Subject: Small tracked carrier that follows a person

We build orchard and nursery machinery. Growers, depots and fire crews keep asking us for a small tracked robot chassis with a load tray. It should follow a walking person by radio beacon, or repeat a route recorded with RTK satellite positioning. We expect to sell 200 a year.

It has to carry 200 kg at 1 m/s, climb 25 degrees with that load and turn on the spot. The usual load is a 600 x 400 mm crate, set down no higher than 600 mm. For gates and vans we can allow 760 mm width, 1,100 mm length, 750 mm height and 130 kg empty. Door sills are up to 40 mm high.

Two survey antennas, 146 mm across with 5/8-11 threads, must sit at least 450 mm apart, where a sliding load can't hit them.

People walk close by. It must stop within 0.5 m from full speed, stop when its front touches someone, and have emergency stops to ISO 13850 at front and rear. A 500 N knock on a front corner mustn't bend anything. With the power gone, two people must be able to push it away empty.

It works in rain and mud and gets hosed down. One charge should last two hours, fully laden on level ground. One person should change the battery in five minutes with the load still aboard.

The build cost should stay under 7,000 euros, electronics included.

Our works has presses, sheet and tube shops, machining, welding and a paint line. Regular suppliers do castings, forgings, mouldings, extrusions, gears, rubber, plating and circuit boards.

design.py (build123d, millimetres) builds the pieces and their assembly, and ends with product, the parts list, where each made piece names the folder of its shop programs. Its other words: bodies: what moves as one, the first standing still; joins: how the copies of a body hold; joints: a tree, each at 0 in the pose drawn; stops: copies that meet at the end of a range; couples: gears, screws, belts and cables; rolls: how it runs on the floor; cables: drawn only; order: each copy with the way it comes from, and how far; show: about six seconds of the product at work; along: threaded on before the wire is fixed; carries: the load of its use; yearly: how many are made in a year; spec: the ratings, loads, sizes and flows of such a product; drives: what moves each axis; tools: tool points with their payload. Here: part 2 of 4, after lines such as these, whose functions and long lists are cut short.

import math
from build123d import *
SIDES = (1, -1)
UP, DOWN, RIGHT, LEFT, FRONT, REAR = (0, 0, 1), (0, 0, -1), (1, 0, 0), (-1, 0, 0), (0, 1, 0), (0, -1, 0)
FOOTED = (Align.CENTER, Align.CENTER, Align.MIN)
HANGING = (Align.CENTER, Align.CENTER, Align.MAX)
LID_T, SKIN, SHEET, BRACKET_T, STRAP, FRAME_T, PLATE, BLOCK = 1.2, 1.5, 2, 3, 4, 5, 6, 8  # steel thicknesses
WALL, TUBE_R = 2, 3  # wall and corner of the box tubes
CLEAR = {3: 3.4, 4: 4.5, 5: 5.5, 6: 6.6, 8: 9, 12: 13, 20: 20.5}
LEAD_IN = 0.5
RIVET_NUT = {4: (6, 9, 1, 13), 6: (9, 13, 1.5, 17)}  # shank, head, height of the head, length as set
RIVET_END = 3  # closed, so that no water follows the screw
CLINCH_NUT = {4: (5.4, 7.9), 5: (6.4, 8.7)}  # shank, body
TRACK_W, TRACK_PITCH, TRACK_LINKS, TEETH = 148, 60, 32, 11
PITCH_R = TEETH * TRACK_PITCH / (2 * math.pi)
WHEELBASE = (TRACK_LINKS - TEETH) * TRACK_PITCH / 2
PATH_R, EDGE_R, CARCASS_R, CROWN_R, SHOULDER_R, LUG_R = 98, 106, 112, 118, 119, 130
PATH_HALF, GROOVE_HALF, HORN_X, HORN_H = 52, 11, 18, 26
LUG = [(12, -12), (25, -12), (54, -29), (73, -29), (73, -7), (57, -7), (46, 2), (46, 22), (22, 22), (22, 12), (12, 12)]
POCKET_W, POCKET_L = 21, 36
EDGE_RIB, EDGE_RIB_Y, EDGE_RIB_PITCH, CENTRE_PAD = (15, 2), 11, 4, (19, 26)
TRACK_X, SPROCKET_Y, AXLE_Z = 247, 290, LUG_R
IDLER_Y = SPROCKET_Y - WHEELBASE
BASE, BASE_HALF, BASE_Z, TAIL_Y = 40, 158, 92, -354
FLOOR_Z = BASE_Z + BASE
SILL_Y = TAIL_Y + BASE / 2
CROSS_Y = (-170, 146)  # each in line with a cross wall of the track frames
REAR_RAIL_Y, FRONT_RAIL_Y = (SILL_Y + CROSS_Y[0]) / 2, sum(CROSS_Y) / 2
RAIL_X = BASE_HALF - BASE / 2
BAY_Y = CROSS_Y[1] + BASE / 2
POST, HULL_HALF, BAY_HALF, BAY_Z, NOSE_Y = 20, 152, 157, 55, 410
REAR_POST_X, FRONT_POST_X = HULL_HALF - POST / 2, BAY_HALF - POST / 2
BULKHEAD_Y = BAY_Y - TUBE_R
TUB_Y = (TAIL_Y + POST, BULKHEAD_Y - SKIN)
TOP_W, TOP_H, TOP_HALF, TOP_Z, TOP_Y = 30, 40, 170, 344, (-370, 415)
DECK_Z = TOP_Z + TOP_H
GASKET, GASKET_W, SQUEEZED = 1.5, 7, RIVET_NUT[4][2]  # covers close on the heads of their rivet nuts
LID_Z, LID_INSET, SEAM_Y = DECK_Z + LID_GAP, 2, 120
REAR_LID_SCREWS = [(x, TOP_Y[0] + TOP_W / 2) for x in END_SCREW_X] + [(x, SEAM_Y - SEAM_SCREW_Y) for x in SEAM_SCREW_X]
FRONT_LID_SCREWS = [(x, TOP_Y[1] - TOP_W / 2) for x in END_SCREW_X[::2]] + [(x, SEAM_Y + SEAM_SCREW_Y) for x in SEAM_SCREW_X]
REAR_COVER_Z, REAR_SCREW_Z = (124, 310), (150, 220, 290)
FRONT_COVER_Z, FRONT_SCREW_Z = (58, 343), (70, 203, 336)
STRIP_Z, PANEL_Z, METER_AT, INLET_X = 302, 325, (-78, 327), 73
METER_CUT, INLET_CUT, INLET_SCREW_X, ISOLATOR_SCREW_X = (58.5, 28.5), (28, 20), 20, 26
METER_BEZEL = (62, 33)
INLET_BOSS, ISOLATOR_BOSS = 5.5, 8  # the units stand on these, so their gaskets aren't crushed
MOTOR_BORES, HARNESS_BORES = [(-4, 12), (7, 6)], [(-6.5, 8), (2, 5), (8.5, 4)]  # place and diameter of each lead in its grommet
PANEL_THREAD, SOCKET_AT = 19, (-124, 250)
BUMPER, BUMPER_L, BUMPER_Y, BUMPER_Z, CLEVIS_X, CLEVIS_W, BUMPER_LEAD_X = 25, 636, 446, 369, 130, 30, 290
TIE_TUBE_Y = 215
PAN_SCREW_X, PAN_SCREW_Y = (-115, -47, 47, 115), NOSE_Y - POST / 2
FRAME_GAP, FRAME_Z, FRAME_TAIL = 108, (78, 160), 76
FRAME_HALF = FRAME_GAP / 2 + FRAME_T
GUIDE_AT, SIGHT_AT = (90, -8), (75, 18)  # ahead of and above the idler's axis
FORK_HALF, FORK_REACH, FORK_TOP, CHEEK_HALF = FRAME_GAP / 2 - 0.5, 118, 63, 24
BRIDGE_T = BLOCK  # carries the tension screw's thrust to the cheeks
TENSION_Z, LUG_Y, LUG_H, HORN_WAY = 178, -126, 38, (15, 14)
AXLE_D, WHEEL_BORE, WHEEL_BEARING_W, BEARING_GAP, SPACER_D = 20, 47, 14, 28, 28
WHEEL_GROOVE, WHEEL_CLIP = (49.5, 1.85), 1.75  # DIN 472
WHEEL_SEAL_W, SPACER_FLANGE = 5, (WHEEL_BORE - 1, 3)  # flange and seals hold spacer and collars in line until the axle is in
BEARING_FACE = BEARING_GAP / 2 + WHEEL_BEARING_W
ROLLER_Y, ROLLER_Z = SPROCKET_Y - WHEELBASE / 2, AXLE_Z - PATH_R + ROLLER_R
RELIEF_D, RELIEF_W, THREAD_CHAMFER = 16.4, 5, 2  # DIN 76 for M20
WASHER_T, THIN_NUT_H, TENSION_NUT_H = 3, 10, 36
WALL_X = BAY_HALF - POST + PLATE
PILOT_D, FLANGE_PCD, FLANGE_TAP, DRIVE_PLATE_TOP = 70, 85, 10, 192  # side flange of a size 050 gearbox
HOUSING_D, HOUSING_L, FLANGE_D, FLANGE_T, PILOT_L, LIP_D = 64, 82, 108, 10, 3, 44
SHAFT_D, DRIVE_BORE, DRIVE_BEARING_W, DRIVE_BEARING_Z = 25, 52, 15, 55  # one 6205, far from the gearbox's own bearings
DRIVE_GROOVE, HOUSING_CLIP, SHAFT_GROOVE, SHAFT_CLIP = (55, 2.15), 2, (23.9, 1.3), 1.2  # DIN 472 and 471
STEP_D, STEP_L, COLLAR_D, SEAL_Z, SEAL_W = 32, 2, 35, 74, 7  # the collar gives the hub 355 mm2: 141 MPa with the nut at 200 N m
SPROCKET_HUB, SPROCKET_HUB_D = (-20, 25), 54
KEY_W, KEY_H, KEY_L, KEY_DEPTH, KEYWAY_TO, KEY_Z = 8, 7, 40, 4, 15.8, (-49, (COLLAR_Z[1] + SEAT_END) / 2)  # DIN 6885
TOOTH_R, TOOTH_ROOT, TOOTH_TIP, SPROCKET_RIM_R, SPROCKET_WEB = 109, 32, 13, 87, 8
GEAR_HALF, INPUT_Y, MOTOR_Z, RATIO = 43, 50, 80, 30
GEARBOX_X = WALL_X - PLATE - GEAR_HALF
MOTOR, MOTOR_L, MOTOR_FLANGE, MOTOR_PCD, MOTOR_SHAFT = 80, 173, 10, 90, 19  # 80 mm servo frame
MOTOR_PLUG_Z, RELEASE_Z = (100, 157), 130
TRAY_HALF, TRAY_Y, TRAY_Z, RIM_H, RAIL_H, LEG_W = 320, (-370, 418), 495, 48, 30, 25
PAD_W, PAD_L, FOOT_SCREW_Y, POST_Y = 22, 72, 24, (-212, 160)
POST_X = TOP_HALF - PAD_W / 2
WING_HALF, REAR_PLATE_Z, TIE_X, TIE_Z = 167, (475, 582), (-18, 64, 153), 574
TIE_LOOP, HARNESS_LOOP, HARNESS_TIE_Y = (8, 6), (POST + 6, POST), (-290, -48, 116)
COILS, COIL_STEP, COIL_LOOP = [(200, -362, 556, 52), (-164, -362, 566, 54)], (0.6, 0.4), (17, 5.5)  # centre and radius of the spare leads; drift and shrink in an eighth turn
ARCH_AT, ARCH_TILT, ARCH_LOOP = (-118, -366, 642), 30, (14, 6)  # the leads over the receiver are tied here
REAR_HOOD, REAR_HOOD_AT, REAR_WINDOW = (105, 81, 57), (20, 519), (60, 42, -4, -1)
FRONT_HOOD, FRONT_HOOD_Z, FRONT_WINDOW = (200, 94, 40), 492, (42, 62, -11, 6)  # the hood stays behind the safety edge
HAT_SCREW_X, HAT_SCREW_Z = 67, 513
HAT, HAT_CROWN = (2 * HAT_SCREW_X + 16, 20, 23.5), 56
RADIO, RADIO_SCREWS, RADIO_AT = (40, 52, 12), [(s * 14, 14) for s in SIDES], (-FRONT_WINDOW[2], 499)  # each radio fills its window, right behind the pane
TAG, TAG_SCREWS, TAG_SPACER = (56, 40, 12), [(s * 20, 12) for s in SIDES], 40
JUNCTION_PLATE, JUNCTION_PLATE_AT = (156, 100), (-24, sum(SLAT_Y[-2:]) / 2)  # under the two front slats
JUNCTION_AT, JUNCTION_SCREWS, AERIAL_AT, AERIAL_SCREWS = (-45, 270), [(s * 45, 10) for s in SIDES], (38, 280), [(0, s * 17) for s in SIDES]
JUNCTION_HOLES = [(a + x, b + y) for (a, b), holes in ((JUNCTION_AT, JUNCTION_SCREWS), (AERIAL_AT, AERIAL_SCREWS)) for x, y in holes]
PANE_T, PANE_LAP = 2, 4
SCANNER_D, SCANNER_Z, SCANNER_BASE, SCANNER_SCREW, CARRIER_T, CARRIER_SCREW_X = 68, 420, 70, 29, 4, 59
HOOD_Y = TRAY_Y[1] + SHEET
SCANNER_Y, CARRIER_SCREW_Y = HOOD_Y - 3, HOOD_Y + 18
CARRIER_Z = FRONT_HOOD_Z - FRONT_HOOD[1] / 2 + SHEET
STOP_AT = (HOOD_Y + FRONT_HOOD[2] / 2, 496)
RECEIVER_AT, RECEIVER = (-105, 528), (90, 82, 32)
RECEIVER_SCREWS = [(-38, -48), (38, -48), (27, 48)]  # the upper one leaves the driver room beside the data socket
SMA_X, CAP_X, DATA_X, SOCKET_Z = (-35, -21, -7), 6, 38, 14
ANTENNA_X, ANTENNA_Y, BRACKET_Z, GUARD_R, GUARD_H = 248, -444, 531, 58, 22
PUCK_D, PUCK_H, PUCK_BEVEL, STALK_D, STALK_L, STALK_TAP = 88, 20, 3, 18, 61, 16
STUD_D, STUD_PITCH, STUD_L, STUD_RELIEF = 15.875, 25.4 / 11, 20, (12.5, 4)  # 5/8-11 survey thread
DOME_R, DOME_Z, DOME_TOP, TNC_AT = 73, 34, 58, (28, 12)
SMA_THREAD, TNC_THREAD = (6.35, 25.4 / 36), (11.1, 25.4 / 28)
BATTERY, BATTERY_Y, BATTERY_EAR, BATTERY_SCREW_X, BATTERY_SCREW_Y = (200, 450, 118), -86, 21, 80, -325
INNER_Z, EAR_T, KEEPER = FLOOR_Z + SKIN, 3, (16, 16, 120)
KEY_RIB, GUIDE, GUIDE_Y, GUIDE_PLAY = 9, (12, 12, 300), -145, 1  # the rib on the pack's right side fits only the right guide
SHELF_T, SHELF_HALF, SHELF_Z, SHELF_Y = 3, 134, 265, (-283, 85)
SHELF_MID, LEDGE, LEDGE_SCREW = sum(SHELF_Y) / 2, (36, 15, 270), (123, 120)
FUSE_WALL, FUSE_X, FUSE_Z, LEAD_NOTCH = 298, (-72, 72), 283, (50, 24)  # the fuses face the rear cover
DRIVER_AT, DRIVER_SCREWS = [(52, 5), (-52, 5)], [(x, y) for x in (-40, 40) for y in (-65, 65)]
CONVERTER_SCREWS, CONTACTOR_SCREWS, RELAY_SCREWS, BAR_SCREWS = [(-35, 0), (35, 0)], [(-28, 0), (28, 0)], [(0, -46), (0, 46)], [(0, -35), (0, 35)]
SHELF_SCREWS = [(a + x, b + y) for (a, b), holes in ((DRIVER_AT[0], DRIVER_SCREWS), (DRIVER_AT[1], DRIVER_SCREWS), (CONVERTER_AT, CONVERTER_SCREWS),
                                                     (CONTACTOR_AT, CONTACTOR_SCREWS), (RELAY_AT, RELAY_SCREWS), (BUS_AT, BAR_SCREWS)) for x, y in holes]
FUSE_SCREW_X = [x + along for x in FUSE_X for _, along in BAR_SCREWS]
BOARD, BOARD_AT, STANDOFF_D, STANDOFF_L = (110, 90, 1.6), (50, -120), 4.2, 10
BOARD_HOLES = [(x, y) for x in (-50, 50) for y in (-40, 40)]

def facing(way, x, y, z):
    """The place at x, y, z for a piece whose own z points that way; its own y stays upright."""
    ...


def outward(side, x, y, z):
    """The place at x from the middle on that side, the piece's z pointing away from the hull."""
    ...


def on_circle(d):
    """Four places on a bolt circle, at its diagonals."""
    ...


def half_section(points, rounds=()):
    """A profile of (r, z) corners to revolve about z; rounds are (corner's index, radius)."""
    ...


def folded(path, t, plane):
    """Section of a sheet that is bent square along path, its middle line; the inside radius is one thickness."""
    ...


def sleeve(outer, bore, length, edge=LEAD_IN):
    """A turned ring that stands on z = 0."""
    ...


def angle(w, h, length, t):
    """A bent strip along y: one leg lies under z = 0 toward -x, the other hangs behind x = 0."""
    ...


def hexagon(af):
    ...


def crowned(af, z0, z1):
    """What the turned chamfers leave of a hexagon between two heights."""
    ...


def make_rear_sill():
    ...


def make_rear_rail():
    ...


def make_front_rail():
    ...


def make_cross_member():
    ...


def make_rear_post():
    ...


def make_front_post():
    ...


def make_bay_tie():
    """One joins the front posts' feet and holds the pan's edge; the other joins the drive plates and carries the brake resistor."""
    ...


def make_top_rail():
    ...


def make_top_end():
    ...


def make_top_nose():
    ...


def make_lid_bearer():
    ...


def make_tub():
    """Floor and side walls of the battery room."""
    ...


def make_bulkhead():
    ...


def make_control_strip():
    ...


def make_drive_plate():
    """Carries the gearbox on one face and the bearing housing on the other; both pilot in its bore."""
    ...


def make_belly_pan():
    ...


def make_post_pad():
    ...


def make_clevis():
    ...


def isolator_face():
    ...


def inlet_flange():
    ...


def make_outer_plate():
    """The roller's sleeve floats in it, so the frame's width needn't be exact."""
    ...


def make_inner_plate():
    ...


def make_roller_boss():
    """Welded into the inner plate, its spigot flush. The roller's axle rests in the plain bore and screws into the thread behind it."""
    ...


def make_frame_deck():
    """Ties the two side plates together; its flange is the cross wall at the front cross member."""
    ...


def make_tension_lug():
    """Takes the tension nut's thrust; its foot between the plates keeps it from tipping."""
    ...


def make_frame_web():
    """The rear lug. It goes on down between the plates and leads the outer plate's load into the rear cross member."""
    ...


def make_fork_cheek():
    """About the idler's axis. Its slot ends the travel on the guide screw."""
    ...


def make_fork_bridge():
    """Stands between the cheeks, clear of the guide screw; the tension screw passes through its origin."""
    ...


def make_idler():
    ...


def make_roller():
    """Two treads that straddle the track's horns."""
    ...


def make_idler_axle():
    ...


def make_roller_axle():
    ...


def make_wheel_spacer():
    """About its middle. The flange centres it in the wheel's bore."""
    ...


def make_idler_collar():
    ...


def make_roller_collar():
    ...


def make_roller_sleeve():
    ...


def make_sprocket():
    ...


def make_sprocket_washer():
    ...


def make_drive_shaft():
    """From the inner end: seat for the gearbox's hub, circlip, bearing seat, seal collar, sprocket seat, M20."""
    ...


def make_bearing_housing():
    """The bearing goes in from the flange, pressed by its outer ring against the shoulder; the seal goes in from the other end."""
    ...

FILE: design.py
def make_radio_bracket():
    """A hat that stands on the hood's back plate and holds the radio against the window."""
    (length, width, high), web = HAT, (HAT_CROWN - SKIN) / 2
    half = [(web, high - SKIN / 2), (web, SKIN / 2), (length / 2, SKIN / 2)]
    with BuildPart() as bracket:
        extrude(folded([*((-x, z) for x, z in half[::-1]), *half], SKIN, Plane.XZ), amount=width / 2, both=True)
        with Locations([(s * HAT_SCREW_X, 0) for s in SIDES]):
            Hole(CLINCH_NUT[4][0] / 2)
        with Locations([(x, 0) for x, _ in RADIO_SCREWS]):
            Hole(CLEAR[4] / 2)
    return bracket.part


def make_junction_plate():
    """Roofs the junction box, and is the aerial's ground plane."""
    with BuildPart() as plate:
        with BuildSketch():
            RectangleRounded(*JUNCTION_PLATE, 4)
            with Locations([(x - JUNCTION_PLATE_AT[0], y - JUNCTION_PLATE_AT[1]) for x, y in JUNCTION_HOLES]):
                Circle(CLINCH_NUT[4][0] / 2, mode=Mode.SUBTRACT)
        extrude(amount=-LID_T)
    return plate.part


def pane(window):
    with BuildPart() as glass:
        with BuildSketch():
            RectangleRounded(window[0] + 2 * PANE_LAP, window[1] + 2 * PANE_LAP, 8)
        extrude(amount=-PANE_T)
    return glass.part


def make_rear_pane():
    return pane(REAR_WINDOW)


def make_front_pane():
    return pane(FRONT_WINDOW)


def make_scanner_carrier():
    with BuildPart() as carrier:
        with BuildSketch():
            RectangleRounded(2 * CARRIER_SCREW_X + 16, SCANNER_BASE + 8, 4)
            Circle(SCANNER_D / 2 + 0.25, mode=Mode.SUBTRACT)
            with GridLocations(2 * SCANNER_SCREW, 2 * SCANNER_SCREW, 2, 2):
                Circle(3 / 2, mode=Mode.SUBTRACT)
            with Locations([(s * CARRIER_SCREW_X, CARRIER_SCREW_Y - SCANNER_Y) for s in SIDES]):
                Circle(4 / 2, mode=Mode.SUBTRACT)
        extrude(amount=CARRIER_T)
    return carrier.part


def make_antenna_bracket():
    """It holds the dome behind the rear rim, so that a load that slides meets the rim."""
    reach = TRAY_Y[0] - ANTENNA_Y
    with BuildPart() as bracket:
        path = [(0, -SHEET / 2), (reach - SHEET / 2, -SHEET / 2), (reach - SHEET / 2, TRAY_Z + 2 * SHEET - BRACKET_Z)]
        extrude(folded(path, SHEET, Plane.YZ), amount=GUARD_R, both=True)
        with BuildSketch():
            Circle(GUARD_R)
            split(bisect_by=Plane.XZ)
        extrude(amount=-SHEET)
        Hole(CLEAR[8] / 2)
    return bracket.part


def make_antenna_guard():
    with BuildPart() as guard:
        add(sleeve(2 * GUARD_R, 2 * (GUARD_R - SHEET), GUARD_H, edge=0))
        split(bisect_by=Plane.XZ)
    return guard.part


def make_antenna_base():
    with BuildPart() as base:
        Cylinder(PUCK_D / 2, PUCK_H, align=FOOTED)
        chamfer(base.edges().sort_by(Axis.Z)[-1], PUCK_BEVEL)
        Hole(CLEAR[8] / 2)
    return base.part


def make_antenna_stalk():
    r, stud, neck, top = STALK_D / 2, STUD_D / 2, STALK_L + STUD_RELIEF[1], STALK_L + STUD_L
    with BuildPart() as stalk:
        revolve(half_section([(0, 0), (r - LEAD_IN, 0), (r, LEAD_IN), (r, STALK_L), (STUD_RELIEF[0] / 2, STALK_L), (STUD_RELIEF[0] / 2, neck), (stud, neck),
                              (stud, top - THREAD_CHAMFER), (stud - THREAD_CHAMFER, top), (0, top)]), Axis.Z)
        Cylinder(8 / 2, STALK_TAP, align=FOOTED, mode=Mode.SUBTRACT)
        Cylinder(6.8 / 2, STALK_TAP + 4, align=FOOTED, mode=Mode.SUBTRACT)
    return stalk.part


# Electrics that are made here


def make_battery_keeper():
    """On the bulkhead; the battery's front ear slides under it."""
    return angle(*KEEPER, SHEET)


def make_battery_guide():
    """Stands on the tub's floor. The left one's wall and the right one's lip lead the pack onto its screw holes."""
    return angle(*GUIDE, LID_T)


def make_shelf_ledge():
    """An angle on the tub's wall; the shelf lies on z = 0."""
    with BuildPart() as ledge:
        add(angle(*LEDGE, SHEET))
        with Locations([(LEDGE_SCREW[0] - HULL_HALF + SKIN, s * LEDGE_SCREW[1]) for s in SIDES]):
            Hole(CLINCH_NUT[4][0] / 2)
    return ledge.part


def make_shelf():
    """Lies over the battery: it carries the electrics and takes the drivers' heat to the hull. Its rear wall carries the fuses."""
    rear, front = SHELF_Y[0] - SHELF_MID, SHELF_Y[1] - SHELF_MID
    with BuildPart() as shelf:
        path = [(rear + SHELF_T / 2, FUSE_WALL - SHELF_Z), (rear + SHELF_T / 2, -SHELF_T / 2), (front, -SHELF_T / 2)]
        extrude(folded(path, SHELF_T, Plane.YZ), amount=SHELF_HALF, both=True)
        fillet(shelf.edges().filter_by(Axis.Z).group_by(Axis.Y)[-1], 6)
        with BuildSketch(Plane.XZ.offset(-rear)):
            with Locations((0, FUSE_WALL - SHELF_Z)):
                RectangleRounded(LEAD_NOTCH[0], 2 * LEAD_NOTCH[1], 4)
            with Locations([(x, FUSE_Z - SHELF_Z) for x in FUSE_SCREW_X]):
                Circle(CLINCH_NUT[4][0] / 2)
        extrude(amount=-SHELF_T, mode=Mode.SUBTRACT)
        with GridLocations(2 * LEDGE_SCREW[0], 2 * LEDGE_SCREW[1], 2, 2):
            Hole(CLEAR[5] / 2)
        with Locations([(x, y - SHELF_MID) for x, y in SHELF_SCREWS]):
            Hole(CLINCH_NUT[4][0] / 2)
        with Locations([(BOARD_AT[0] + x, BOARD_AT[1] + y - SHELF_MID) for x, y in BOARD_HOLES]):
            Hole(STANDOFF_D / 2)
    return shelf.part


def make_controller_board():
    with BuildPart() as board:
        with BuildSketch():
            Rectangle(*BOARD[:2])
            with Locations(BOARD_HOLES):
                Circle(3.2 / 2, mode=Mode.SUBTRACT)
        extrude(amount=BOARD[2])
    return board.part


# Bought: track and drive units


def link_plane(run):
    """The track's link that lies so far along the pitch line from the top of the idler; z points out of the loop."""
    turn = math.pi * PITCH_R
    if run < WHEELBASE:
        y, tilt = run - WHEELBASE, 0
    elif run < WHEELBASE + turn:
        y, tilt = 0, (run - WHEELBASE) / PITCH_R
    elif run < 2 * WHEELBASE + turn:
        y, tilt = WHEELBASE + turn - run, math.pi
    else:
        y, tilt = -WHEELBASE, (run - 2 * WHEELBASE) / PITCH_R
    return Plane((0, y, 0), RIGHT, (0, math.sin(tilt), math.cos(tilt)))


def make_track():
    """About the sprocket's axis. Each link has two lugs with a pad between them, three ribs at each edge, two guide horns and a skinned pocket for a tooth."""
    edge, mark = TRACK_W / 2, CARCASS_R - 1
    with BuildPart() as link:
        with BuildSketch(Plane.XY.offset(EDGE_R + 1)):
            Polygon(*LUG, align=None)
        extrude(amount=LUG_R - EDGE_R, taper=12)
        with BuildSketch(Plane.XZ):
            Polygon((0, PATH_R), (edge, PATH_R), (edge, SHOULDER_R), (PATH_HALF + 8, LUG_R - 3), (PATH_HALF - 12, LUG_R), (0, LUG_R), align=None)
        extrude(amount=TRACK_PITCH / 2, both=True, mode=Mode.INTERSECT)
        with BuildSketch(Plane.XY.offset(PATH_R + 1)):
            with Locations((HORN_X, 0)):
                Rectangle(14, 28)
        with BuildSketch(Plane.XY.offset(PATH_R - HORN_H)):
            with Locations((HORN_X, 0)):
                Rectangle(7, 10)
        loft()
        with Locations((edge - EDGE_RIB[0] / 2 - 0.5, EDGE_RIB_Y, EDGE_R + 2)):
            with GridLocations(0, EDGE_RIB_PITCH, 1, 3):
                Box(*EDGE_RIB, CARCASS_R - EDGE_R, align=FOOTED)
        mirror(about=Plane.YZ)
        with BuildSketch(Plane.XY.offset(mark)):
            RectangleRounded(*CENTRE_PAD, 3)
        extrude(amount=3)
    with BuildPart() as pocket:
        with Locations((0, 0, PATH_R - 4)):
            Box(POCKET_W, POCKET_L - 8, TOOTH_R - PATH_R + 5, align=FOOTED)
        with BuildSketch(Plane.XY.offset(mark)):
            Polygon((-8, -9), (0, -4), (8, -9), (4, 0), (8, 9), (0, 4), (-8, 9), (-4, 0), align=None)
        extrude(amount=4)
    with BuildPart() as track:
        with BuildSketch() as section:
            Polygon((0, PATH_R), (PATH_HALF, PATH_R), (edge, EDGE_R), (edge, CARCASS_R), (GROOVE_HALF + 4, CROWN_R), (GROOVE_HALF, CARCASS_R + 1), (0, CARCASS_R + 1), align=None)
            mirror(about=Plane.YZ)
        face = Plane.XZ * section.sketch
        revolve(face, Axis(Vector(), LEFT), 180)
        extrude(face, amount=WHEELBASE / 2, dir=REAR)
        mirror(about=Plane.XY)
        mirror(about=Plane.XZ.offset(WHEELBASE / 2))
        with Locations([link_plane(k * TRACK_PITCH) for k in range(TRACK_LINKS)]):
            add(link.part)
        with Locations([link_plane((k + 0.5) * TRACK_PITCH) for k in range(TRACK_LINKS)]):
            add(pocket.part, mode=Mode.SUBTRACT)
    return track.part


def wheel_outline(play):
    """The output wheel with its hollow hub, about z."""
    half = [(20 + play, GEAR_HALF + 3 + play), (20 + play, 12 + play), (INPUT_Y - 10.5 + play, 12 + play)]
    return half_section([(0, half[0][1]), *half, *((x, -z) for x, z in half[::-1]), (0, -half[0][1])])


def pinion_outline(play):
    """The pinion shaft with its thrust bearing and its hollow input, about z."""
    return half_section([(0, -52 - play), (17 + play, -52 - play), (17 + play, -42 + play), (10 + play, -42 + play), (10 + play, 38 - play), (15 + play, 38 - play), (15 + play, MOTOR_Z - 5 + 9 * play), (0, MOTOR_Z - 5 + 9 * play)])


def make_gearbox_case():
    """About the output's axis x, with the input upward."""
    with BuildPart() as case:
        with BuildSketch(Plane.YZ):
            with Locations((11, 0)):
                RectangleRounded(142, 120, 10)
        extrude(amount=GEAR_HALF - 8, both=True)
        with Locations(facing(RIGHT, 0, 0, 0)):
            Cylinder(51, 2 * GEAR_HALF)
            Cylinder(PILOT_D / 2 - 0.02, 2 * GEAR_HALF + 5)
        with Locations((0, INPUT_Y, 0)):
            Cylinder(34, MOTOR_Z, align=FOOTED)
        with BuildSketch(Plane.XY.offset(MOTOR_Z)):
            with Locations((0, INPUT_Y)):
                RectangleRounded(MOTOR, MOTOR, 6)
                with Locations(on_circle(MOTOR_PCD)):
                    Circle(6 / 2, mode=Mode.SUBTRACT)
        extrude(amount=-10)
        with Locations((0, -35, 60)):
            Cylinder(6, 10, align=FOOTED)  # breather
        with Locations([(0, -60, z) for z in (-30, -10, 10, 30)]):
            Box(3 * GEAR_HALF, 10, 10, mode=Mode.SUBTRACT)
        with Locations((0, INPUT_Y, MOTOR_Z)):
            Hole(PILOT_D / 2, 4)
        with Locations([outward(s, GEAR_HALF, y, z) for s in SIDES for y, z in on_circle(FLANGE_PCD)]):
            Hole(8 / 2, FLANGE_TAP)
        revolve(Plane.YZ * wheel_outline(0.1), Axis.X, mode=Mode.SUBTRACT)
        revolve(Pos(0, INPUT_Y) * pinion_outline(0.2), Axis((0, INPUT_Y, 0), UP), mode=Mode.SUBTRACT)
    return case.part


def make_output_wheel():
    with BuildPart() as wheel:
        revolve(wheel_outline(0), Axis.Z)
        Hole(SHAFT_D / 2)
        Box(KEY_W, KEYWAY_TO, 3 * GEAR_HALF, align=(Align.CENTER, Align.MIN, Align.CENTER), mode=Mode.SUBTRACT)
    return wheel.part


def make_input_pinion():
    with BuildPart() as pinion:
        revolve(pinion_outline(0), Axis.Z)
        with Locations((0, 0, MOTOR_Z - 37)):
            Cylinder(MOTOR_SHAFT / 2, 37, align=FOOTED, mode=Mode.SUBTRACT)
            Box(6, MOTOR_SHAFT / 2 + 2.8, 37, align=(Align.CENTER, Align.MIN, Align.MIN), mode=Mode.SUBTRACT)
    return pinion.part


def rotor_outline(play):
    """Shaft, magnet drum, brake disc and encoder stub."""
    r = MOTOR_SHAFT / 2 + play
    return half_section([(0, -35), (r, -35), (r, 22 - play), (22 + play, 22 - play), (22 + play, 110 + play), (7 + play, 110 + play), (7 + play, 129 - play),
                         (28 + play, 129 - play), (28 + play, 134 + play), (4 + play, 134 + play), (4 + play, 162 + play), (0, 162 + play)])


def make_motor_stator():
    with BuildPart() as motor:
        with BuildSketch():
            RectangleRounded(MOTOR, MOTOR, 6)
            with Locations(on_circle(MOTOR_PCD)):
                Circle(CLEAR[6] / 2, mode=Mode.SUBTRACT)
        extrude(amount=MOTOR_FLANGE)
        with BuildSketch():
            Rectangle(MOTOR, MOTOR)
            with GridLocations(MOTOR, MOTOR, 2, 2):
                RectangleRounded(29, 29, 6, mode=Mode.SUBTRACT)
            with PolarLocations(MOTOR / 2, 4):
                with GridLocations(0, 12, 1, 3):
                    Circle(2, mode=Mode.SUBTRACT)
        extrude(amount=MOTOR_L - 26)
        Cylinder(36, MOTOR_L, align=FOOTED)
        Cylinder(PILOT_D / 2 - 0.02, 3, align=HANGING)
        with Locations([facing(REAR, 0, 0, z) for z in MOTOR_PLUG_Z]):
            Cylinder(9, MOTOR / 2 + 14, align=FOOTED)
        with Locations(facing(REAR, 0, 0, RELEASE_Z)):
            Cylinder(3, MOTOR / 2 + 30, align=FOOTED)
        with Locations(facing(REAR, 0, -MOTOR / 2 - 24, RELEASE_Z)):
            Cylinder(6, 24, align=FOOTED)
        revolve(rotor_outline(0.1), Axis.Z, mode=Mode.SUBTRACT)
    return motor.part


def make_motor_rotor():
    with BuildPart() as rotor:
        revolve(rotor_outline(0), Axis.Z)
        with Locations((0, 0, -32)):
            Box(6, MOTOR_SHAFT / 2 + 2.5, 25, align=(Align.CENTER, Align.MIN, Align.MIN))
    return rotor.part


# Bought: electrics and sensors


def eared(w, length, holes, d=CLEAR[4]):
    """A unit's mounting plate."""
    with BuildSketch() as outline:
        RectangleRounded(w, length, 3)
        with Locations(holes):
            Circle(d / 2, mode=Mode.SUBTRACT)
    return outline.sketch


BATTERY_SOCKETS, BATTERY_SOCKET_Z, BATTERY_SOCKET_OUT = [(-25, 44), (60, 20)], 96, 8  # place and width: power, charge
BATTERY_POLES, HANDLE, HANDLE_Z = (-36, -14), (110, 34, 12), 42  # plus, minus
DRIVER_H, DRIVER_PLUGS = 36, (-14, 14)  # motor, encoder
DRIVER_POSTS = [(-22, -48), (0, -48), (22, -48), (-22, -20), (22, -20)]  # plus, minus, control in, control out, chopper
CONVERTER_H, CONVERTER_POSTS = 32, [(-16, -24), (16, -24), (0, 24)]  # plus, minus, 24 V
CONTACTOR_H, CONTACTOR_POSTS = 48, [(0, -11), (0, 11), (13, 0)]  # in, out, coil with mirror contact
RELAY_H, RELAY_POSTS = 36, [(0, 26), (20, -16)]  # board, isolator's auxiliary contacts
BAR_H, FUSE_POSTS, BUS_POSTS = 18, [(0, -20), (0, 20)], [(0, -20), (0, 0), (0, 20)]
POST_H, POST_R = 10, 4
ISOLATOR_L, ISOLATOR_POST_X = 62, (-20, 20, 0)  # in, out, auxiliary contacts
RESISTOR = (210, 50, 30)


def make_battery():
    """Its front corners lead it in; handle and shrouded, keyed sockets are on the rear end."""
    (w, length, h), (bow, reach, thick) = BATTERY, HANDLE
    with BuildPart() as pack:
        Box(w, length, h, align=FOOTED)
        fillet(pack.edges().filter_by(Axis.Y).group_by(Axis.Z)[-1], 6)
        with Locations([(s * w / 2, length / 2, 0) for s in SIDES]):
            Box(12, 12, h, rotation=(0, 0, 45), align=FOOTED, mode=Mode.SUBTRACT)
        with BuildSketch() as base:
            Rectangle(w, length + 2 * BATTERY_EAR)
            chamfer(base.vertices(), 10)
            with Locations([(s * BATTERY_SCREW_X, BATTERY_SCREW_Y - BATTERY_Y) for s in SIDES]):
                Circle(CLEAR[6] / 2, mode=Mode.SUBTRACT)
        extrude(amount=EAR_T)
        with BuildSketch() as rib:
            with Locations((w / 2, 0)):
                Rectangle(KEY_RIB, length - 20, align=(Align.MIN, Align.CENTER))
            chamfer(rib.vertices().group_by(Axis.X)[-1], KEY_RIB - 2)
        extrude(amount=KEY_RIB)
        with BuildSketch(Plane.XY.offset(HANDLE_Z)):
            with Locations((0, -length / 2)):
                RectangleRounded(bow, 2 * reach, 14)
                RectangleRounded(bow - 16, 2 * reach - 16, 6, mode=Mode.SUBTRACT)
        extrude(amount=thick)
        for x, wide in BATTERY_SOCKETS:
            with Locations((x, -length / 2 - BATTERY_SOCKET_OUT, BATTERY_SOCKET_Z)):
                Box(wide, 2 * BATTERY_SOCKET_OUT, 22, align=HANGING)
    return pack.part


def make_driver():
    with BuildPart() as driver:
        extrude(eared(92, 142, DRIVER_SCREWS), amount=EAR_T)
        Box(92, 118, DRIVER_H, align=FOOTED)
        with Locations((0, 26, DRIVER_H)):
            with GridLocations(10, 0, 8, 1):
                Box(5, 70, 16, mode=Mode.SUBTRACT)
        with Locations([(x, y, DRIVER_H) for x, y in DRIVER_POSTS]):
            Box(14, 12, POST_H, align=FOOTED)
        with Locations([facing(FRONT, x, 0, DRIVER_H / 2) for x in DRIVER_PLUGS]):
            Box(22, 14, 69, align=FOOTED)
    return driver.part


def make_converter():
    with BuildPart() as converter:
        extrude(eared(82, 64, CONVERTER_SCREWS), amount=EAR_T)
        Box(58, 64, CONVERTER_H, align=FOOTED)
        with Locations((0, 0, CONVERTER_H)):
            with GridLocations(0, 8, 1, 4):
                Box(60, 4, 12, mode=Mode.SUBTRACT)
        with Locations([(x, y, CONVERTER_H) for x, y in CONVERTER_POSTS]):
            Box(12, 10, POST_H, align=FOOTED)
    return converter.part


def make_contactor():
    with BuildPart() as contactor:
        extrude(eared(68, 30, CONTACTOR_SCREWS), amount=EAR_T)
        Cylinder(20, CONTACTOR_H, align=FOOTED)
        with Locations([(x, y, CONTACTOR_H) for x, y in CONTACTOR_POSTS]):
            Cylinder(POST_R, POST_H, align=FOOTED)
    return contactor.part


def make_safety_relay():
    with BuildPart() as relay:
        extrude(eared(72, 104, RELAY_SCREWS), amount=EAR_T)
        Box(72, 80, RELAY_H, align=FOOTED)
        with Locations([(x, y, RELAY_H) for x, y in RELAY_POSTS]):
            Box(26, 12, POST_H, align=FOOTED)
    return relay.part


def make_brake_resistor():
    length, w, h = RESISTOR
    with BuildPart() as resistor:
        extrude(eared(2 * PAN_SCREW_X[-1] + 16, w - 10, [(x, 0) for x in PAN_SCREW_X[::3]], CLEAR[6]), amount=EAR_T)
        Box(length, w, h, align=FOOTED)
        with Locations((0, 0, h)):
            with GridLocations(0, 9, 1, 4):
                Box(length, 4, 8, mode=Mode.SUBTRACT)
        with Locations((HARNESS_BORES[1][0], 0, 0)):
            Cylinder(6, h + POST_H, align=FOOTED)
    return resistor.part


def stud_block(posts):
    with BuildPart() as block:
        extrude(eared(26, 82, BAR_SCREWS), amount=EAR_T)
        Box(26, 58, BAR_H, align=FOOTED)
        with Locations((0, 0, BAR_H)):
            Box(14, 52, 2, align=FOOTED)
            with Locations(posts):
                Cylinder(POST_R, POST_H, align=FOOTED)
    return block.part


def make_fuse_holder():
    return stud_block(FUSE_POSTS)


def make_bus_bar():
    return stud_block(BUS_POSTS)


def make_isolator():
    """Its face lies behind the strip, its spindle points along z."""
    with BuildPart() as switch:
        extrude(Plane.XY.offset(-SQUEEZED) * isolator_face(), amount=SQUEEZED - ISOLATOR_L)
        Cylinder(6, SQUEEZED, align=HANGING)
        with Locations([(s * ISOLATOR_SCREW_X, 0) for s in SIDES]):
            Cylinder(ISOLATOR_BOSS / 2, SQUEEZED, align=HANGING)
            Hole(5 / 2, 10)
        with Locations([(x, 0, -ISOLATOR_L) for x in ISOLATOR_POST_X]):
            Cylinder(POST_R, POST_H, align=HANGING)
        Cylinder(6, 14, align=FOOTED)
        Cylinder(8 / 2, 26, align=FOOTED)
    return switch.part


def make_isolator_knob():
    with BuildPart() as knob:
        revolve(half_section([(0, 26), (4, 26), (4, 14), (11, 14), (13, 28), (29, 28), (29, 43), (0, 46)], [(5, 2), (6, 5)]), Axis.Z)
    return knob.part


METER_BUTTONS, SCREEN, SCREEN_AT = [(3, -11), (15, -11)], (46, 14, 1), (3, -1, 2)
METER_L, INLET_L = 18, 22


def make_meter():
    """Clips into the strip by a barbed arm at each end."""
    w, h, grip = METER_CUT[0] - 0.3, METER_CUT[1] - 0.3, SQUEEZED + SHEET
    with BuildPart() as meter:
        Box(*METER_BEZEL, 2.5, align=FOOTED)
        Box(w, h, METER_L, align=HANGING)
        with BuildSketch(Plane.XZ):
            Polygon((w / 2, -grip), (w / 2, -grip - 6), (w / 2 + 0.7, -grip), align=None)
            mirror(about=Plane.YZ)
        extrude(amount=5, both=True)
        with Locations([(s * (w / 2 - 2), 0, 0) for s in SIDES]):
            Box(2, h, METER_L, align=HANGING, mode=Mode.SUBTRACT)
        with Locations(SCREEN_AT):
            Box(*SCREEN, align=HANGING, mode=Mode.SUBTRACT)
            Box(SCREEN[0] - 2, SCREEN[1] - 2, 1, align=FOOTED, mode=Mode.SUBTRACT)
        with Locations([(x, y, 2.5) for x, y in METER_BUTTONS]):
            Cylinder(3, 1, align=FOOTED)
    return meter.part


def make_meter_screen():
    with BuildPart() as screen:
        Box(*SCREEN, align=HANGING)
    return screen.part


def make_charge_inlet():
    with BuildPart() as inlet:
        extrude(inlet_flange(), amount=EAR_T)
        with BuildSketch(Plane.XY.offset(EAR_T)):
            RectangleRounded(31, 24, 4)
        extrude(amount=6)
        with Locations(facing(RIGHT, 0, 13, 5)):
            Cylinder(3, 22)  # hinge of the cap
        with BuildSketch():
            RectangleRounded(INLET_CUT[0] - 0.6, INLET_CUT[1] - 0.6, 2)
        extrude(amount=-INLET_L)
        with Locations([(s * INLET_SCREW_X, 0) for s in SIDES]):
            Cylinder(INLET_BOSS / 2, SQUEEZED, align=HANGING)
            Hole(CLEAR[3] / 2)
    return inlet.part


def grommet(d, bores):
    """For a hole of that size in 1.5 mm sheet. bores: (x, d) for each lead."""
    r = d / 2
    with BuildPart() as ring:
        revolve(half_section([(0, -2), (r + 2, -2), (r + 2, 0), (r, 0), (r, SKIN), (r + 2, SKIN), (r + 2, SKIN + 2), (0, SKIN + 2)], [(1, 1), (6, 1)]), Axis.Z)
        for x, bore in bores:
            with Locations((x, 0)):
                Hole(bore / 2)
    return ring.part


def make_lid_socket():
    with BuildPart() as socket:
        Cylinder(11.5, 2, align=FOOTED)
        with Locations((0, 0, -12)):
            Cylinder(PANEL_THREAD / 2, 22, align=FOOTED)
    return socket.part


PLUG_H = 46


def make_lid_plug():
    with BuildPart() as plug:
        revolve(half_section([(0, 10), (PANEL_THREAD / 2, 10), (PANEL_THREAD / 2, 2), (11, 2), (11, 14), (9.5, 14), (9.5, 19), (10.5, 19), (10.5, 23), (9.5, 23), (9, 36), (7, 38), (7, PLUG_H), (0, PLUG_H)]), Axis.Z)
        with Locations((0, 0, 39)):
            Box(20, 8, 6, align=FOOTED)  # cable clamp
    return plug.part


def make_stop_switch():
    with BuildPart() as switch:
        revolve(half_section([(0, -32), (8, -32), (8, -14), (PANEL_THREAD / 2, -14), (PANEL_THREAD / 2, 0), (11, 0), (11, 2), (9.5, 3), (9.5, 9), (0, 9)]), Axis.Z)
    return switch.part


def make_stop_button():
    with BuildPart() as button:
        revolve(half_section([(0, 9), (16, 9), (16, 16), (0, 19)], [(1, 1.5), (2, 4)]), Axis.Z)
    return button.part


def make_safety_edge():
    """A D-shaped contact strip along x, its back on y = 0."""
    with BuildPart() as strip:
        with BuildSketch(Plane.YZ) as section:
            Rectangle(21, BUMPER, align=(Align.MIN, Align.CENTER))
            fillet(section.vertices().group_by(Axis.X)[-1], 11)
        extrude(amount=BUMPER_L / 2 + 2, both=True)
    return strip.part


def tube_plug(size, wall):
    with BuildPart() as plug:
        with BuildSketch():
            RectangleRounded(size, size, TUBE_R)
        extrude(amount=2)
        with BuildSketch():
            RectangleRounded(size - 2 * wall, size - 2 * wall, TUBE_R - wall)
            Rectangle(size - 8, size - 8, mode=Mode.SUBTRACT)
        extrude(amount=-12)
    return plug.part


SCANNER_BASE_H, SCANNER_EAR = 15, 3


def make_scanner():
    """Hangs upside down: its base lies on the carrier, its head reaches through and ends in a lip."""
    r, neck, drop = SCANNER_D / 2, CARRIER_T + SHEET, CARRIER_Z + CARRIER_T - SCANNER_Z
    with BuildPart() as scanner:
        extrude(eared(SCANNER_BASE, SCANNER_BASE, on_circle(2 * math.sqrt(2) * SCANNER_SCREW), CLEAR[3]), amount=SCANNER_EAR)
        Cylinder(SCANNER_D / 2, SCANNER_BASE_H, align=FOOTED)
        revolve(half_section([(0, 0), (r, 0), (r, -neck), (r - 1, -neck), (r - 1, 1.5 - drop), (r, 1.5 - drop), (r, -drop), (0, -drop)]), Axis.Z)
    return scanner.part


def radio_module(size, screws):
    with BuildPart() as module:
        with BuildSketch():
            RectangleRounded(*size[:2], 4)
        extrude(amount=size[2])
        chamfer(module.edges().group_by(Axis.Z)[-1], 1.5)
        with Locations(screws):
            Hole(4 / 2, 8)
    return module.part


def make_front_radio():
    return radio_module(RADIO, RADIO_SCREWS)


def make_rear_radio():
    return radio_module(TAG, TAG_SCREWS)


def make_radio_spacer():
    with BuildPart() as spacer:
        extrude(hexagon(7), amount=TAG_SPACER)
        Cylinder(4 / 2, TAG_SPACER + 6, align=FOOTED)
        Cylinder(4 / 2, 10, align=FOOTED, mode=Mode.SUBTRACT)
    return spacer.part


JUNCTION, GLAND_L, GLAND_Z = (76, 64, 34), 12, -17
GLANDS = {"harness": (LEFT, -20), "stop": (FRONT, -18), "scanner": (FRONT, 0), "front radio": (FRONT, 18), "receiver": (REAR, -18), "rear radio": (REAR, 0)}
AERIAL_D, AERIAL_L, AERIAL_LEAD = 20, 44, (-16, 0, -6)


def gland_tip(name):
    """Where a lead leaves the junction box."""
    (x, y, _), along = GLANDS[name]
    return (x * (JUNCTION[0] / 2 + GLAND_L), along, GLAND_Z) if x else (along, y * (JUNCTION[1] / 2 + GLAND_L), GLAND_Z)


def make_junction_box():
    """Hangs under z = 0, its lid downward."""
    w, length, h = JUNCTION
    with BuildPart() as box:
        with BuildSketch():
            RectangleRounded(w, length, 5)
        extrude(amount=-h)
        extrude(eared(2 * JUNCTION_SCREWS[0][0] + 12, 36, JUNCTION_SCREWS), amount=-EAR_T)
        with Locations([facing(way, *gland_tip(name)) for name, (way, _) in GLANDS.items()]):
            Cylinder(7, GLAND_L, align=HANGING)
    return box.part


def make_link_aerial():
    """A stub that hangs under z = 0, its lead at the side."""
    with BuildPart() as aerial:
        extrude(eared(AERIAL_D + 4, 2 * AERIAL_SCREWS[0][1] + 12, AERIAL_SCREWS), amount=-EAR_T)
        revolve(half_section([(0, 0), (AERIAL_D / 2, 0), (AERIAL_D / 2, -12), (7, -AERIAL_L), (0, -AERIAL_L)], [(3, 4)]), Axis.Z)
        with Locations(facing(LEFT, *AERIAL_LEAD)):
            Cylinder(2.5, 10, align=HANGING)
    return aerial.part


SOCKET_L = 8


def make_receiver():
    w, h, depth = RECEIVER
    with BuildPart() as receiver:
        with BuildSketch():
            RectangleRounded(w, h, 5)
        extrude(amount=depth)
        chamfer(receiver.edges().group_by(Axis.Z)[-1], 3)
        extrude(eared(w + 6, h + 26, RECEIVER_SCREWS), amount=EAR_T)
        with BuildSketch(Plane.XY.offset(depth)):
            with Locations((-2, -25)):
                RectangleRounded(60, 16, 2)  # lamp panel
        extrude(amount=-0.4, mode=Mode.SUBTRACT)
        with Locations(facing(FRONT, CAP_X, h / 2, SOCKET_Z)):
            Cylinder(4.5, SOCKET_L + 2, align=FOOTED)  # cap on the spare socket
        with Locations(facing(FRONT, 22, h / 2, depth - 8)):
            with GridLocations(8, 0, 3, 1):
                Box(5, 2, 2, mode=Mode.SUBTRACT)  # card slot and service ports
        with Locations([facing(FRONT, x, h / 2, SOCKET_Z) for x in SMA_X]):
            Cylinder(SMA_THREAD[0] / 2, SOCKET_L, align=FOOTED)
        with Locations(facing(FRONT, DATA_X, h / 2, SOCKET_Z)):
            Cylinder(12 / 2, SOCKET_L, align=FOOTED)
        with Locations((-2, -28, depth)):
            with GridLocations(7.5, 0, 6, 1):
                Hole(1.2, 1)  # lamps
    return receiver.part


def screw_plug(thread, outer, length, boot_d, boot_l):
    """A cable plug with its coupling nut on z = 0."""
    with BuildPart() as plug:
        revolve(half_section([(0, SOCKET_L), (thread / 2, SOCKET_L), (thread / 2, 0), (outer / 2, 0), (outer / 2, length - 1), (outer / 2 - 1, length), (boot_d / 2, length),
                              (boot_d / 2 - 0.5, length + boot_l), (0, length + boot_l)]), Axis.Z)
    return plug.part

SMA_PLUG, TNC_PLUG, DATA_PLUG = (SMA_THREAD[0], 9, 11, 6, 8), (TNC_THREAD[0], 14, 18, 7, 6), (12, 14, 38, 9, 22)
TNC_Z = 16


def make_antenna_body():
    with BuildPart() as body:
        revolve(half_section([(0, STUD_L + 2), (STUD_D / 2, STUD_L + 2), (STUD_D / 2, 0), (14, 0), (17, 15), (DOME_R, DOME_Z - 3), (DOME_R, DOME_Z), (0, DOME_Z)], [(4, 10)]), Axis.Z)
        with Locations((*TNC_AT, TNC_Z)):
            Cylinder(TNC_THREAD[0] / 2, SOCKET_L, align=HANGING)
            Cylinder(7, 8, align=FOOTED)
    return body.part


def make_antenna_dome():
    with BuildPart() as dome:
        with BuildSketch(Plane.XZ) as section:
            with BuildLine():
                Polyline((0, DOME_TOP), (0, DOME_Z), (DOME_R, DOME_Z), (DOME_R, DOME_Z + 7))
                TangentArc((0, DOME_TOP), (DOME_R, DOME_Z + 7), tangent=(1, 0))
            make_face()
            fillet(section.vertices().sort_by_distance((DOME_R, DOME_Z + 7, 0))[0], 6)
        revolve(axis=Axis.Z)
    return dome.part


# Standard parts

BUTTON_HEAD = {3: (5.7, 1.65, 2), 4: (7.6, 2.2, 2.5), 5: (9.5, 2.75, 3), 6: (10.5, 3.3, 4), 8: (14, 4.4, 5)}  # across, high, key
CAP_HEAD = {3: (5.5, 2.5), 4: (7, 3), 5: (8.5, 4), 6: (10, 5), 8: (13, 6)}  # across, key


def socket_screw(d, length, button=False):
    """ISO 4762, or ISO 7380 with a button head."""
    across, high, key = BUTTON_HEAD[d] if button else (CAP_HEAD[d][0], d, CAP_HEAD[d][1])
    r, tip = across / 2, min(0.12 * d, 0.6)
    head = [(r, 0.15 * high), (0.85 * r, 0.5 * high), (0.42 * r, high)] if button else [(r, 0.9 * high), (r - 0.1 * high, high)]
    with BuildPart() as screw:
        revolve(half_section([(0, -length), (d / 2 - tip, -length), (d / 2, tip - length), (d / 2, 0), (r, 0), *head, (0, high)]), Axis.Z)
        extrude(Plane.XY.offset(high) * hexagon(key), amount=-0.55 * high, mode=Mode.SUBTRACT)
    return screw.part


def nut(d, af, high, insert=0):
    """A hexagon nut; insert is the height of a lock nut's nylon collar."""
    with BuildPart() as body:
        extrude(hexagon(af), amount=high)
        revolve(crowned(af, 0, high), Axis.Z, mode=Mode.INTERSECT)
        if insert:
            with Locations((0, 0, high)):
                Cone(0.47 * af, 0.4 * af, insert, align=FOOTED)
        Hole(d / 2)
    return body.part


def hex_bolt(d, af, high, length):
    with BuildPart() as bolt:
        extrude(hexagon(af), amount=high)
        revolve(crowned(af, 0, high), Axis.Z, mode=Mode.INTERSECT)
        Cylinder(d / 2, length, align=HANGING)
        chamfer(bolt.edges().sort_by(Axis.Z)[0], 0.6)
    return bolt.part


def circlip(outer, inner, t):
    with BuildPart() as clip:
        with BuildSketch():
            Circle(outer / 2)
            Circle(inner / 2, mode=Mode.SUBTRACT)
            Rectangle(outer / 7, outer, align=(Align.CENTER, Align.MAX), mode=Mode.SUBTRACT)
        extrude(amount=t)
    return clip.part


def cable_tie(w, h):
    """Drawn tight round an edge or tube and the leads beside it."""
    with BuildPart() as tie:
        with BuildSketch(Plane.YZ):
            RectangleRounded(w + 2, h + 2, 1.5)
            Rectangle(w, h, mode=Mode.SUBTRACT)
        extrude(amount=2.5 / 2, both=True)
        with Locations((0, 0, h / 2)):
            Box(4.5, 4.5, 3.5, align=FOOTED)
    return tie.part


def rivet_nut(d, high):
    """Its head stands on z = 0."""
    shank, head, _, length = RIVET_NUT[d]
    with BuildPart() as rivet:
        Cylinder(head / 2, high, align=FOOTED)
        Cylinder(shank / 2, length, align=HANGING)
        with Locations((0, 0, high)):
            Hole(d / 2, high + length - RIVET_END)
    return rivet.part


def clinch_nut(d):
    shank, body = CLINCH_NUT[d]
    with BuildPart() as clinch:
        Cylinder(body / 2, 2, align=FOOTED)
        Cylinder(shank / 2, 0.9, align=HANGING)
        Hole(d / 2)
    return clinch.part


def make_key():
    with BuildPart() as key:
        with BuildSketch(Plane.XZ):
            SlotOverall(KEY_L, KEY_W, rotation=90)
        extrude(amount=-KEY_H)
    return key.part


def lip_seal(shaft, bore, width):
    """A rubber-covered case with a sealing lip and a dust lip."""
    r, out = shaft / 2, bore / 2
    with BuildPart() as seal:
        revolve(half_section([(out, 0), (out, width), (r, width), (r, width - 1), (r + 1.5, width / 2 + 0.5), (r, 2), (r, 1), (r + 3, 1), (r + 3, width - 2),
                              (out - 2, width - 2), (out - 2, 0)]), Axis.Z)
    return seal.part


# Places of the pieces that repeat

ALONG_Y = {1: Rot(0, 0, -90), -1: Rot(0, 0, 90)}  # a tube's own +y then points away from the middle
UPRIGHT = Rot(0, 0, 90)  # after facing(): a tube's length points up
POSTS = [(s * POST_X, y) for s in SIDES for y in POST_Y]
FRAME_PLATE_X = FRAME_HALF - FRAME_T / 2
LEDGE_SCREWS = [(a * LEDGE_SCREW[0], SHELF_MID + b * LEDGE_SCREW[1]) for a in SIDES for b in SIDES]
COVER_NUTS = [*(facing(REAR, s * REAR_POST_X, TAIL_Y, z) for s in SIDES for z in REAR_SCREW_Z), *(facing(FRONT, s * FRONT_POST_X, NOSE_Y, z) for s in SIDES for z in FRONT_SCREW_Z)]
LID_NUTS = [Pos(x, y, DECK_Z) for x, y in REAR_LID_SCREWS + FRONT_LID_SCREWS]
FUSE_PLACES = [facing(REAR, x, SHELF_Y[0], FUSE_Z) * UPRIGHT for x in FUSE_X]
UNIT_SEATS = [*(Pos(x, y, SHELF_Z) for x, y in SHELF_SCREWS), *(facing(REAR, x, SHELF_Y[0], FUSE_Z) for x in FUSE_SCREW_X)]
GUIDE_X = (BATTERY[0] / 2 + GUIDE_PLAY + GUIDE[0], -BATTERY[0] / 2 - GUIDE_PLAY)
WHEELS = [(s, y, z) for y, z in ((IDLER_Y, AXLE_Z), (ROLLER_Y, ROLLER_Z)) for s in SIDES]
MOTOR_Y, PLATE_Y, COVER_Y = SPROCKET_Y + INPUT_Y, TRAY_Y[0] - SHEET, TAIL_Y - SQUEEZED
RECEIVER_PLACE = facing(REAR, RECEIVER_AT[0], PLATE_Y, RECEIVER_AT[1])
RECEIVER_TOP = RECEIVER_AT[1] + RECEIVER[1] / 2
TIED_Y, TIED_Z = TRAY_Y[0] + 3, REAR_PLATE_Z[1] - TIE_LOOP[1] / 2
STOP_PLACE = facing(LEFT, -FRONT_HOOD[0] / 2, *STOP_AT)
FRONT_HOOD_PLACE, REAR_HOOD_PLACE = facing(FRONT, 0, HOOD_Y, FRONT_HOOD_Z), facing(REAR, REAR_HOOD_AT[0], PLATE_Y, REAR_HOOD_AT[1])
HAT_PLACE, JUNCTION_Z = facing(FRONT, RADIO_AT[0], HOOD_Y, HAT_SCREW_Z), TRAY_Z - LID_T
ARCH_PLACE = Pos(ARCH_AT) * Rot(0, -ARCH_TILT, 0)
COIL_TOP = Pos(COILS[1][0], COILS[1][1] + 10 * COIL_STEP[0], COILS[1][2] + COILS[1][3] - 10 * COIL_STEP[1]) * Rot(-math.degrees(math.atan2(*COIL_STEP[::-1])), 0, 0)


def on_axle(side, y, z, end, out):
    """On a wheel's axle, so far from the middle of the track toward its outer (1) or inner (-1) end, and facing that way."""
    return facing((side * end, 0, 0), side * (TRACK_X + end * out), y, z)


def on_shaft(side, z):
    return outward(side, WALL_X + z, SPROCKET_Y, AXLE_Z)


def placed(piece, places):
    return [place * piece for place in places]


if __name__ == "__main__":
    m4x8, m4x10, lock_nut_m20 = socket_screw(4, 8, button=True), socket_screw(4, 10, button=True), nut(20, 30, 18, 6)
    m6x30, lock_nut_m6 = socket_screw(6, 30, button=True), nut(6, 10, 5.2, 1.8)
    assembly = Compound(children=[
        Pos(0, SILL_Y, BASE_Z + BASE / 2) * make_rear_sill(),  # Rear sill-1
        *placed(make_rear_rail(), [facing(DOWN, s * RAIL_X, REAR_RAIL_Y, BASE_Z + BASE / 2) * ALONG_Y[s] for s in SIDES]),  # Rear rail
        *placed(make_front_rail(), [facing(DOWN, s * RAIL_X, FRONT_RAIL_Y, BASE_Z + BASE / 2) * ALONG_Y[s] for s in SIDES]),  # Front rail
        *placed(make_cross_member(), [facing(DOWN, 0, y, BASE_Z + BASE / 2) for y in CROSS_Y]),  # Cross member
        *placed(make_rear_post(), [facing(REAR, s * REAR_POST_X, TAIL_Y + POST / 2, (FLOOR_Z + TOP_Z) / 2) * UPRIGHT for s in SIDES]),  # Rear post
        *placed(make_front_post(), [facing(FRONT, s * FRONT_POST_X, NOSE_Y - POST / 2, (BAY_Z + TOP_Z) / 2) * UPRIGHT for s in SIDES]),  # Front post
        *placed(make_bay_tie(), [Pos(0, PAN_SCREW_Y, BAY_Z + SHEET + POST / 2), Pos(0, TIE_TUBE_Y, DRIVE_PLATE_TOP - POST / 2)]),  # Bay tie
        *placed(make_top_rail(), [Pos(s * (TOP_HALF - TOP_W / 2), sum(TOP_Y) / 2, TOP_Z + TOP_H / 2) * ALONG_Y[s] for s in SIDES]),  # Top rail
        Pos(0, TOP_Y[0] + TOP_W / 2, TOP_Z + TOP_H / 2) * Rot(0, 0, 180) * make_top_end(),  # Top end-1
        Pos(0, TOP_Y[1] - TOP_W / 2, TOP_Z + TOP_H / 2) * make_top_nose(),  # Top nose-1
        Pos(0, SEAM_Y, DECK_Z - TOP_W / 2) * make_lid_bearer(),  # Lid bearer-1
        Pos(0, sum(TUB_Y) / 2, FLOOR_Z) * make_tub(),  # Tub-1
        facing(REAR, 0, BULKHEAD_Y, FLOOR_Z) * make_bulkhead(),  # Bulkhead-1
        facing(REAR, 0, TAIL_Y, PANEL_Z) * make_control_strip(),  # Control strip-1
        *placed(make_drive_plate(), [facing(RIGHT, s * (WALL_X - PLATE / 2), SPROCKET_Y, AXLE_Z) for s in SIDES]),  # Drive plate
        Pos(0, BAY_Y, BAY_Z) * make_belly_pan(),  # Belly pan-1
        *placed(m6x30, [facing(DOWN, x, PAN_SCREW_Y, BAY_Z) for x in PAN_SCREW_X]),  # Pan screw
        *placed(lock_nut_m6, [Pos(x, PAN_SCREW_Y, BAY_Z + SHEET + POST) for x in PAN_SCREW_X]),  # Pan nut
        *placed(make_post_pad(), [Pos(x, y, DECK_Z) for x, y in POSTS]),  # Post pad
        *placed(make_clevis(), [Pos(s * CLEVIS_X, TOP_Y[1], BUMPER_Z) for s in SIDES]),  # Clevis
        *placed(make_outer_plate(), [facing(RIGHT, s * (TRACK_X + FRAME_PLATE_X), IDLER_Y, AXLE_Z) for s in SIDES]),  # Outer plate
        *placed(make_inner_plate(), [facing(RIGHT, s * (TRACK_X - FRAME_PLATE_X), IDLER_Y, AXLE_Z) for s in SIDES]),  # Inner plate
        *placed(make_roller_boss(), [on_axle(*wheel, -1, FRAME_GAP / 2) for wheel in WHEELS[2:]]),  # Roller boss
        *placed(make_frame_deck(), [Pos(s * TRACK_X, BAY_Y, FRAME_Z[1]) for s in SIDES]),  # Frame deck
        *placed(make_frame_web(), [facing(REAR, s * TRACK_X, CROSS_Y[0], FRAME_Z[1]) for s in SIDES]),  # Frame web
        *placed(make_tension_lug(), [facing(REAR, s * TRACK_X, LUG_Y, FRAME_Z[1]) for s in SIDES]),  # Tension lug
        *placed(make_track(), [Pos(s * TRACK_X, SPROCKET_Y, AXLE_Z) for s in SIDES]),  # Track
        *placed(make_idler(), [on_axle(*wheel, 1, 0) for wheel in WHEELS[:2]]),  # Idler
        *placed(make_roller(), [on_axle(*wheel, 1, 0) for wheel in WHEELS[2:]]),  # Roller
        *placed(make_idler_axle(), [on_axle(*wheel, 1, 0) for wheel in WHEELS[:2]]),  # Idler axle
        *placed(make_roller_axle(), [on_axle(*wheel, 1, 0) for wheel in WHEELS[2:]]),  # Roller axle
        *placed(make_wheel_spacer(), [on_axle(*wheel, 1, 0) for wheel in WHEELS]),  # Wheel spacer
        *placed(circlip(WHEEL_GROOVE[0], 41.5, WHEEL_CLIP), [on_axle(*wheel, end, BEARING_GAP / 2 - WHEEL_CLIP) for wheel in WHEELS for end in SIDES]),  # Wheel circlip
        *placed(sleeve(WHEEL_BORE, 29.2, WHEEL_BEARING_W, 0.3), [on_axle(*wheel, end, BEARING_GAP / 2) for wheel in WHEELS for end in SIDES]),  # Wheel bearing outer
        *placed(sleeve(28.6, AXLE_D, WHEEL_BEARING_W, 0), [on_axle(*wheel, end, BEARING_GAP / 2) for wheel in WHEELS for end in SIDES]),  # Wheel bearing inner
        *placed(lip_seal(SPACER_D, WHEEL_BORE, WHEEL_SEAL_W), [on_axle(*wheel, end, BEARING_FACE) for wheel in WHEELS for end in SIDES]),  # Wheel seal
        *placed(make_idler_collar(), [on_axle(*wheel, end, BEARING_FACE) for wheel in WHEELS[:2] for end in SIDES]),  # Idler collar
        *placed(make_roller_collar(), [on_axle(*wheel, -1, BEARING_FACE) for wheel in WHEELS[2:]]),  # Roller collar
        *placed(make_roller_sleeve(), [on_axle(*wheel, 1, BEARING_FACE) for wheel in WHEELS[2:]]),  # Roller sleeve
        *placed(sleeve(37, 21, WASHER_T, 0), [on_axle(*wheel, end, FRAME_HALF) for end in (-1, 1) for wheel in WHEELS[:2]]),  # Axle washer
        *placed(lock_nut_m20, [on_axle(*wheel, -1, FRAME_HALF + WASHER_T) for wheel in WHEELS[:2]]),  # Axle nut
        *placed(nut(20, 30, THIN_NUT_H), [on_axle(*wheel, 1, FRAME_HALF + WASHER_T) for wheel in WHEELS[:2]]),  # Axle thin nut
        *placed(lock_nut_m20, [on_axle(*wheel, 1, FRAME_HALF + WASHER_T + THIN_NUT_H) * Rot(0, 0, 30) for wheel in WHEELS[:2]]),  # Axle lock nut
        *placed(make_fork_cheek(), [facing(RIGHT, s * (TRACK_X + end * (FORK_HALF - STRAP / 2)), IDLER_Y, AXLE_Z) for s in SIDES for end in SIDES]),  # Fork cheek
        *placed(make_fork_bridge(), [facing(REAR, s * TRACK_X, IDLER_Y + FORK_REACH, TENSION_Z) for s in SIDES]),  # Fork bridge
        *placed(hex_bolt(12, 18, 7.5, 120), [facing(REAR, s * TRACK_X, IDLER_Y + FORK_REACH - BRIDGE_T, TENSION_Z) for s in SIDES]),  # Tension screw
        *placed(nut(12, 18, 10.8), [facing(FRONT, s * TRACK_X, IDLER_Y + FORK_REACH, TENSION_Z) for s in SIDES]),  # Fork nut
        *placed(nut(12, 19, TENSION_NUT_H), [facing(REAR, s * TRACK_X, LUG_Y - BLOCK / 2, TENSION_Z) for s in SIDES]),  # Tension nut
        *placed(socket_screw(8, 10, button=True), [outward(s, TRACK_X + FRAME_HALF, IDLER_Y + GUIDE_AT[0], AXLE_Z + GUIDE_AT[1]) for s in SIDES]),  # Guide screw
        *placed(make_gearbox_case(), [Pos(s * GEARBOX_X, SPROCKET_Y, AXLE_Z) for s in SIDES]),  # Gearbox case
        *placed(make_output_wheel(), [outward(s, GEARBOX_X, SPROCKET_Y, AXLE_Z) for s in SIDES]),  # Output wheel
        *placed(make_input_pinion(), [Pos(s * GEARBOX_X, MOTOR_Y, AXLE_Z) for s in SIDES]),  # Input pinion
        *placed(make_motor_stator(), [Pos(s * GEARBOX_X, MOTOR_Y, AXLE_Z + MOTOR_Z) for s in SIDES]),  # Motor stator
        *placed(make_motor_rotor(), [Pos(s * GEARBOX_X, MOTOR_Y, AXLE_Z + MOTOR_Z) for s in SIDES]),  # Motor rotor
        *placed(socket_screw(6, 20), [Pos(s * GEARBOX_X + x, MOTOR_Y + y, AXLE_Z + MOTOR_Z + MOTOR_FLANGE) for s in SIDES for x, y in on_circle(MOTOR_PCD)]),  # Motor screw
        *placed(make_bearing_housing(), [on_shaft(s, 0) for s in SIDES]),  # Bearing housing
        *placed(socket_screw(8, 25), [on_shaft(s, FLANGE_T) * Pos(x, y) for s in SIDES for x, y in on_circle(FLANGE_PCD)]),  # Housing screw
        *placed(make_drive_shaft(), [on_shaft(s, 0) for s in SIDES]),  # Drive shaft
        *placed(sleeve(DRIVE_BORE, 34.2, DRIVE_BEARING_W, 0.3), [on_shaft(s, DRIVE_BEARING_Z) for s in SIDES]),  # Drive bearing outer
        *placed(sleeve(33.6, SHAFT_D, DRIVE_BEARING_W, 0), [on_shaft(s, DRIVE_BEARING_Z) for s in SIDES]),  # Drive bearing inner
        *placed(circlip(30, SHAFT_GROOVE[0], SHAFT_CLIP), [on_shaft(s, DRIVE_BEARING_Z - SHAFT_CLIP) for s in SIDES]),  # Shaft circlip
        *placed(circlip(DRIVE_GROOVE[0], 46, HOUSING_CLIP), [on_shaft(s, DRIVE_BEARING_Z - HOUSING_CLIP) for s in SIDES]),  # Housing circlip
        *placed(lip_seal(COLLAR_D, DRIVE_BORE, SEAL_W), [on_shaft(s, SEAL_Z) for s in SIDES]),  # Shaft seal
        *placed(make_key(), [on_shaft(s, z) * Pos(0, SHAFT_D / 2 - KEY_DEPTH) for s in SIDES for z in KEY_Z]),  # Key
        *placed(make_sprocket(), [outward(s, TRACK_X, SPROCKET_Y, AXLE_Z) for s in SIDES]),  # Sprocket
        *placed(make_sprocket_washer(), [outward(s, TRACK_X + SPROCKET_HUB[1], SPROCKET_Y, AXLE_Z) for s in SIDES]),  # Sprocket washer
        *placed(lock_nut_m20, [outward(s, TRACK_X + SPROCKET_HUB[1] + STRAP, SPROCKET_Y, AXLE_Z) for s in SIDES]),  # Sprocket nut
        Pos(0, TIE_TUBE_Y, DRIVE_PLATE_TOP) * make_brake_resistor(),  # Brake resistor-1
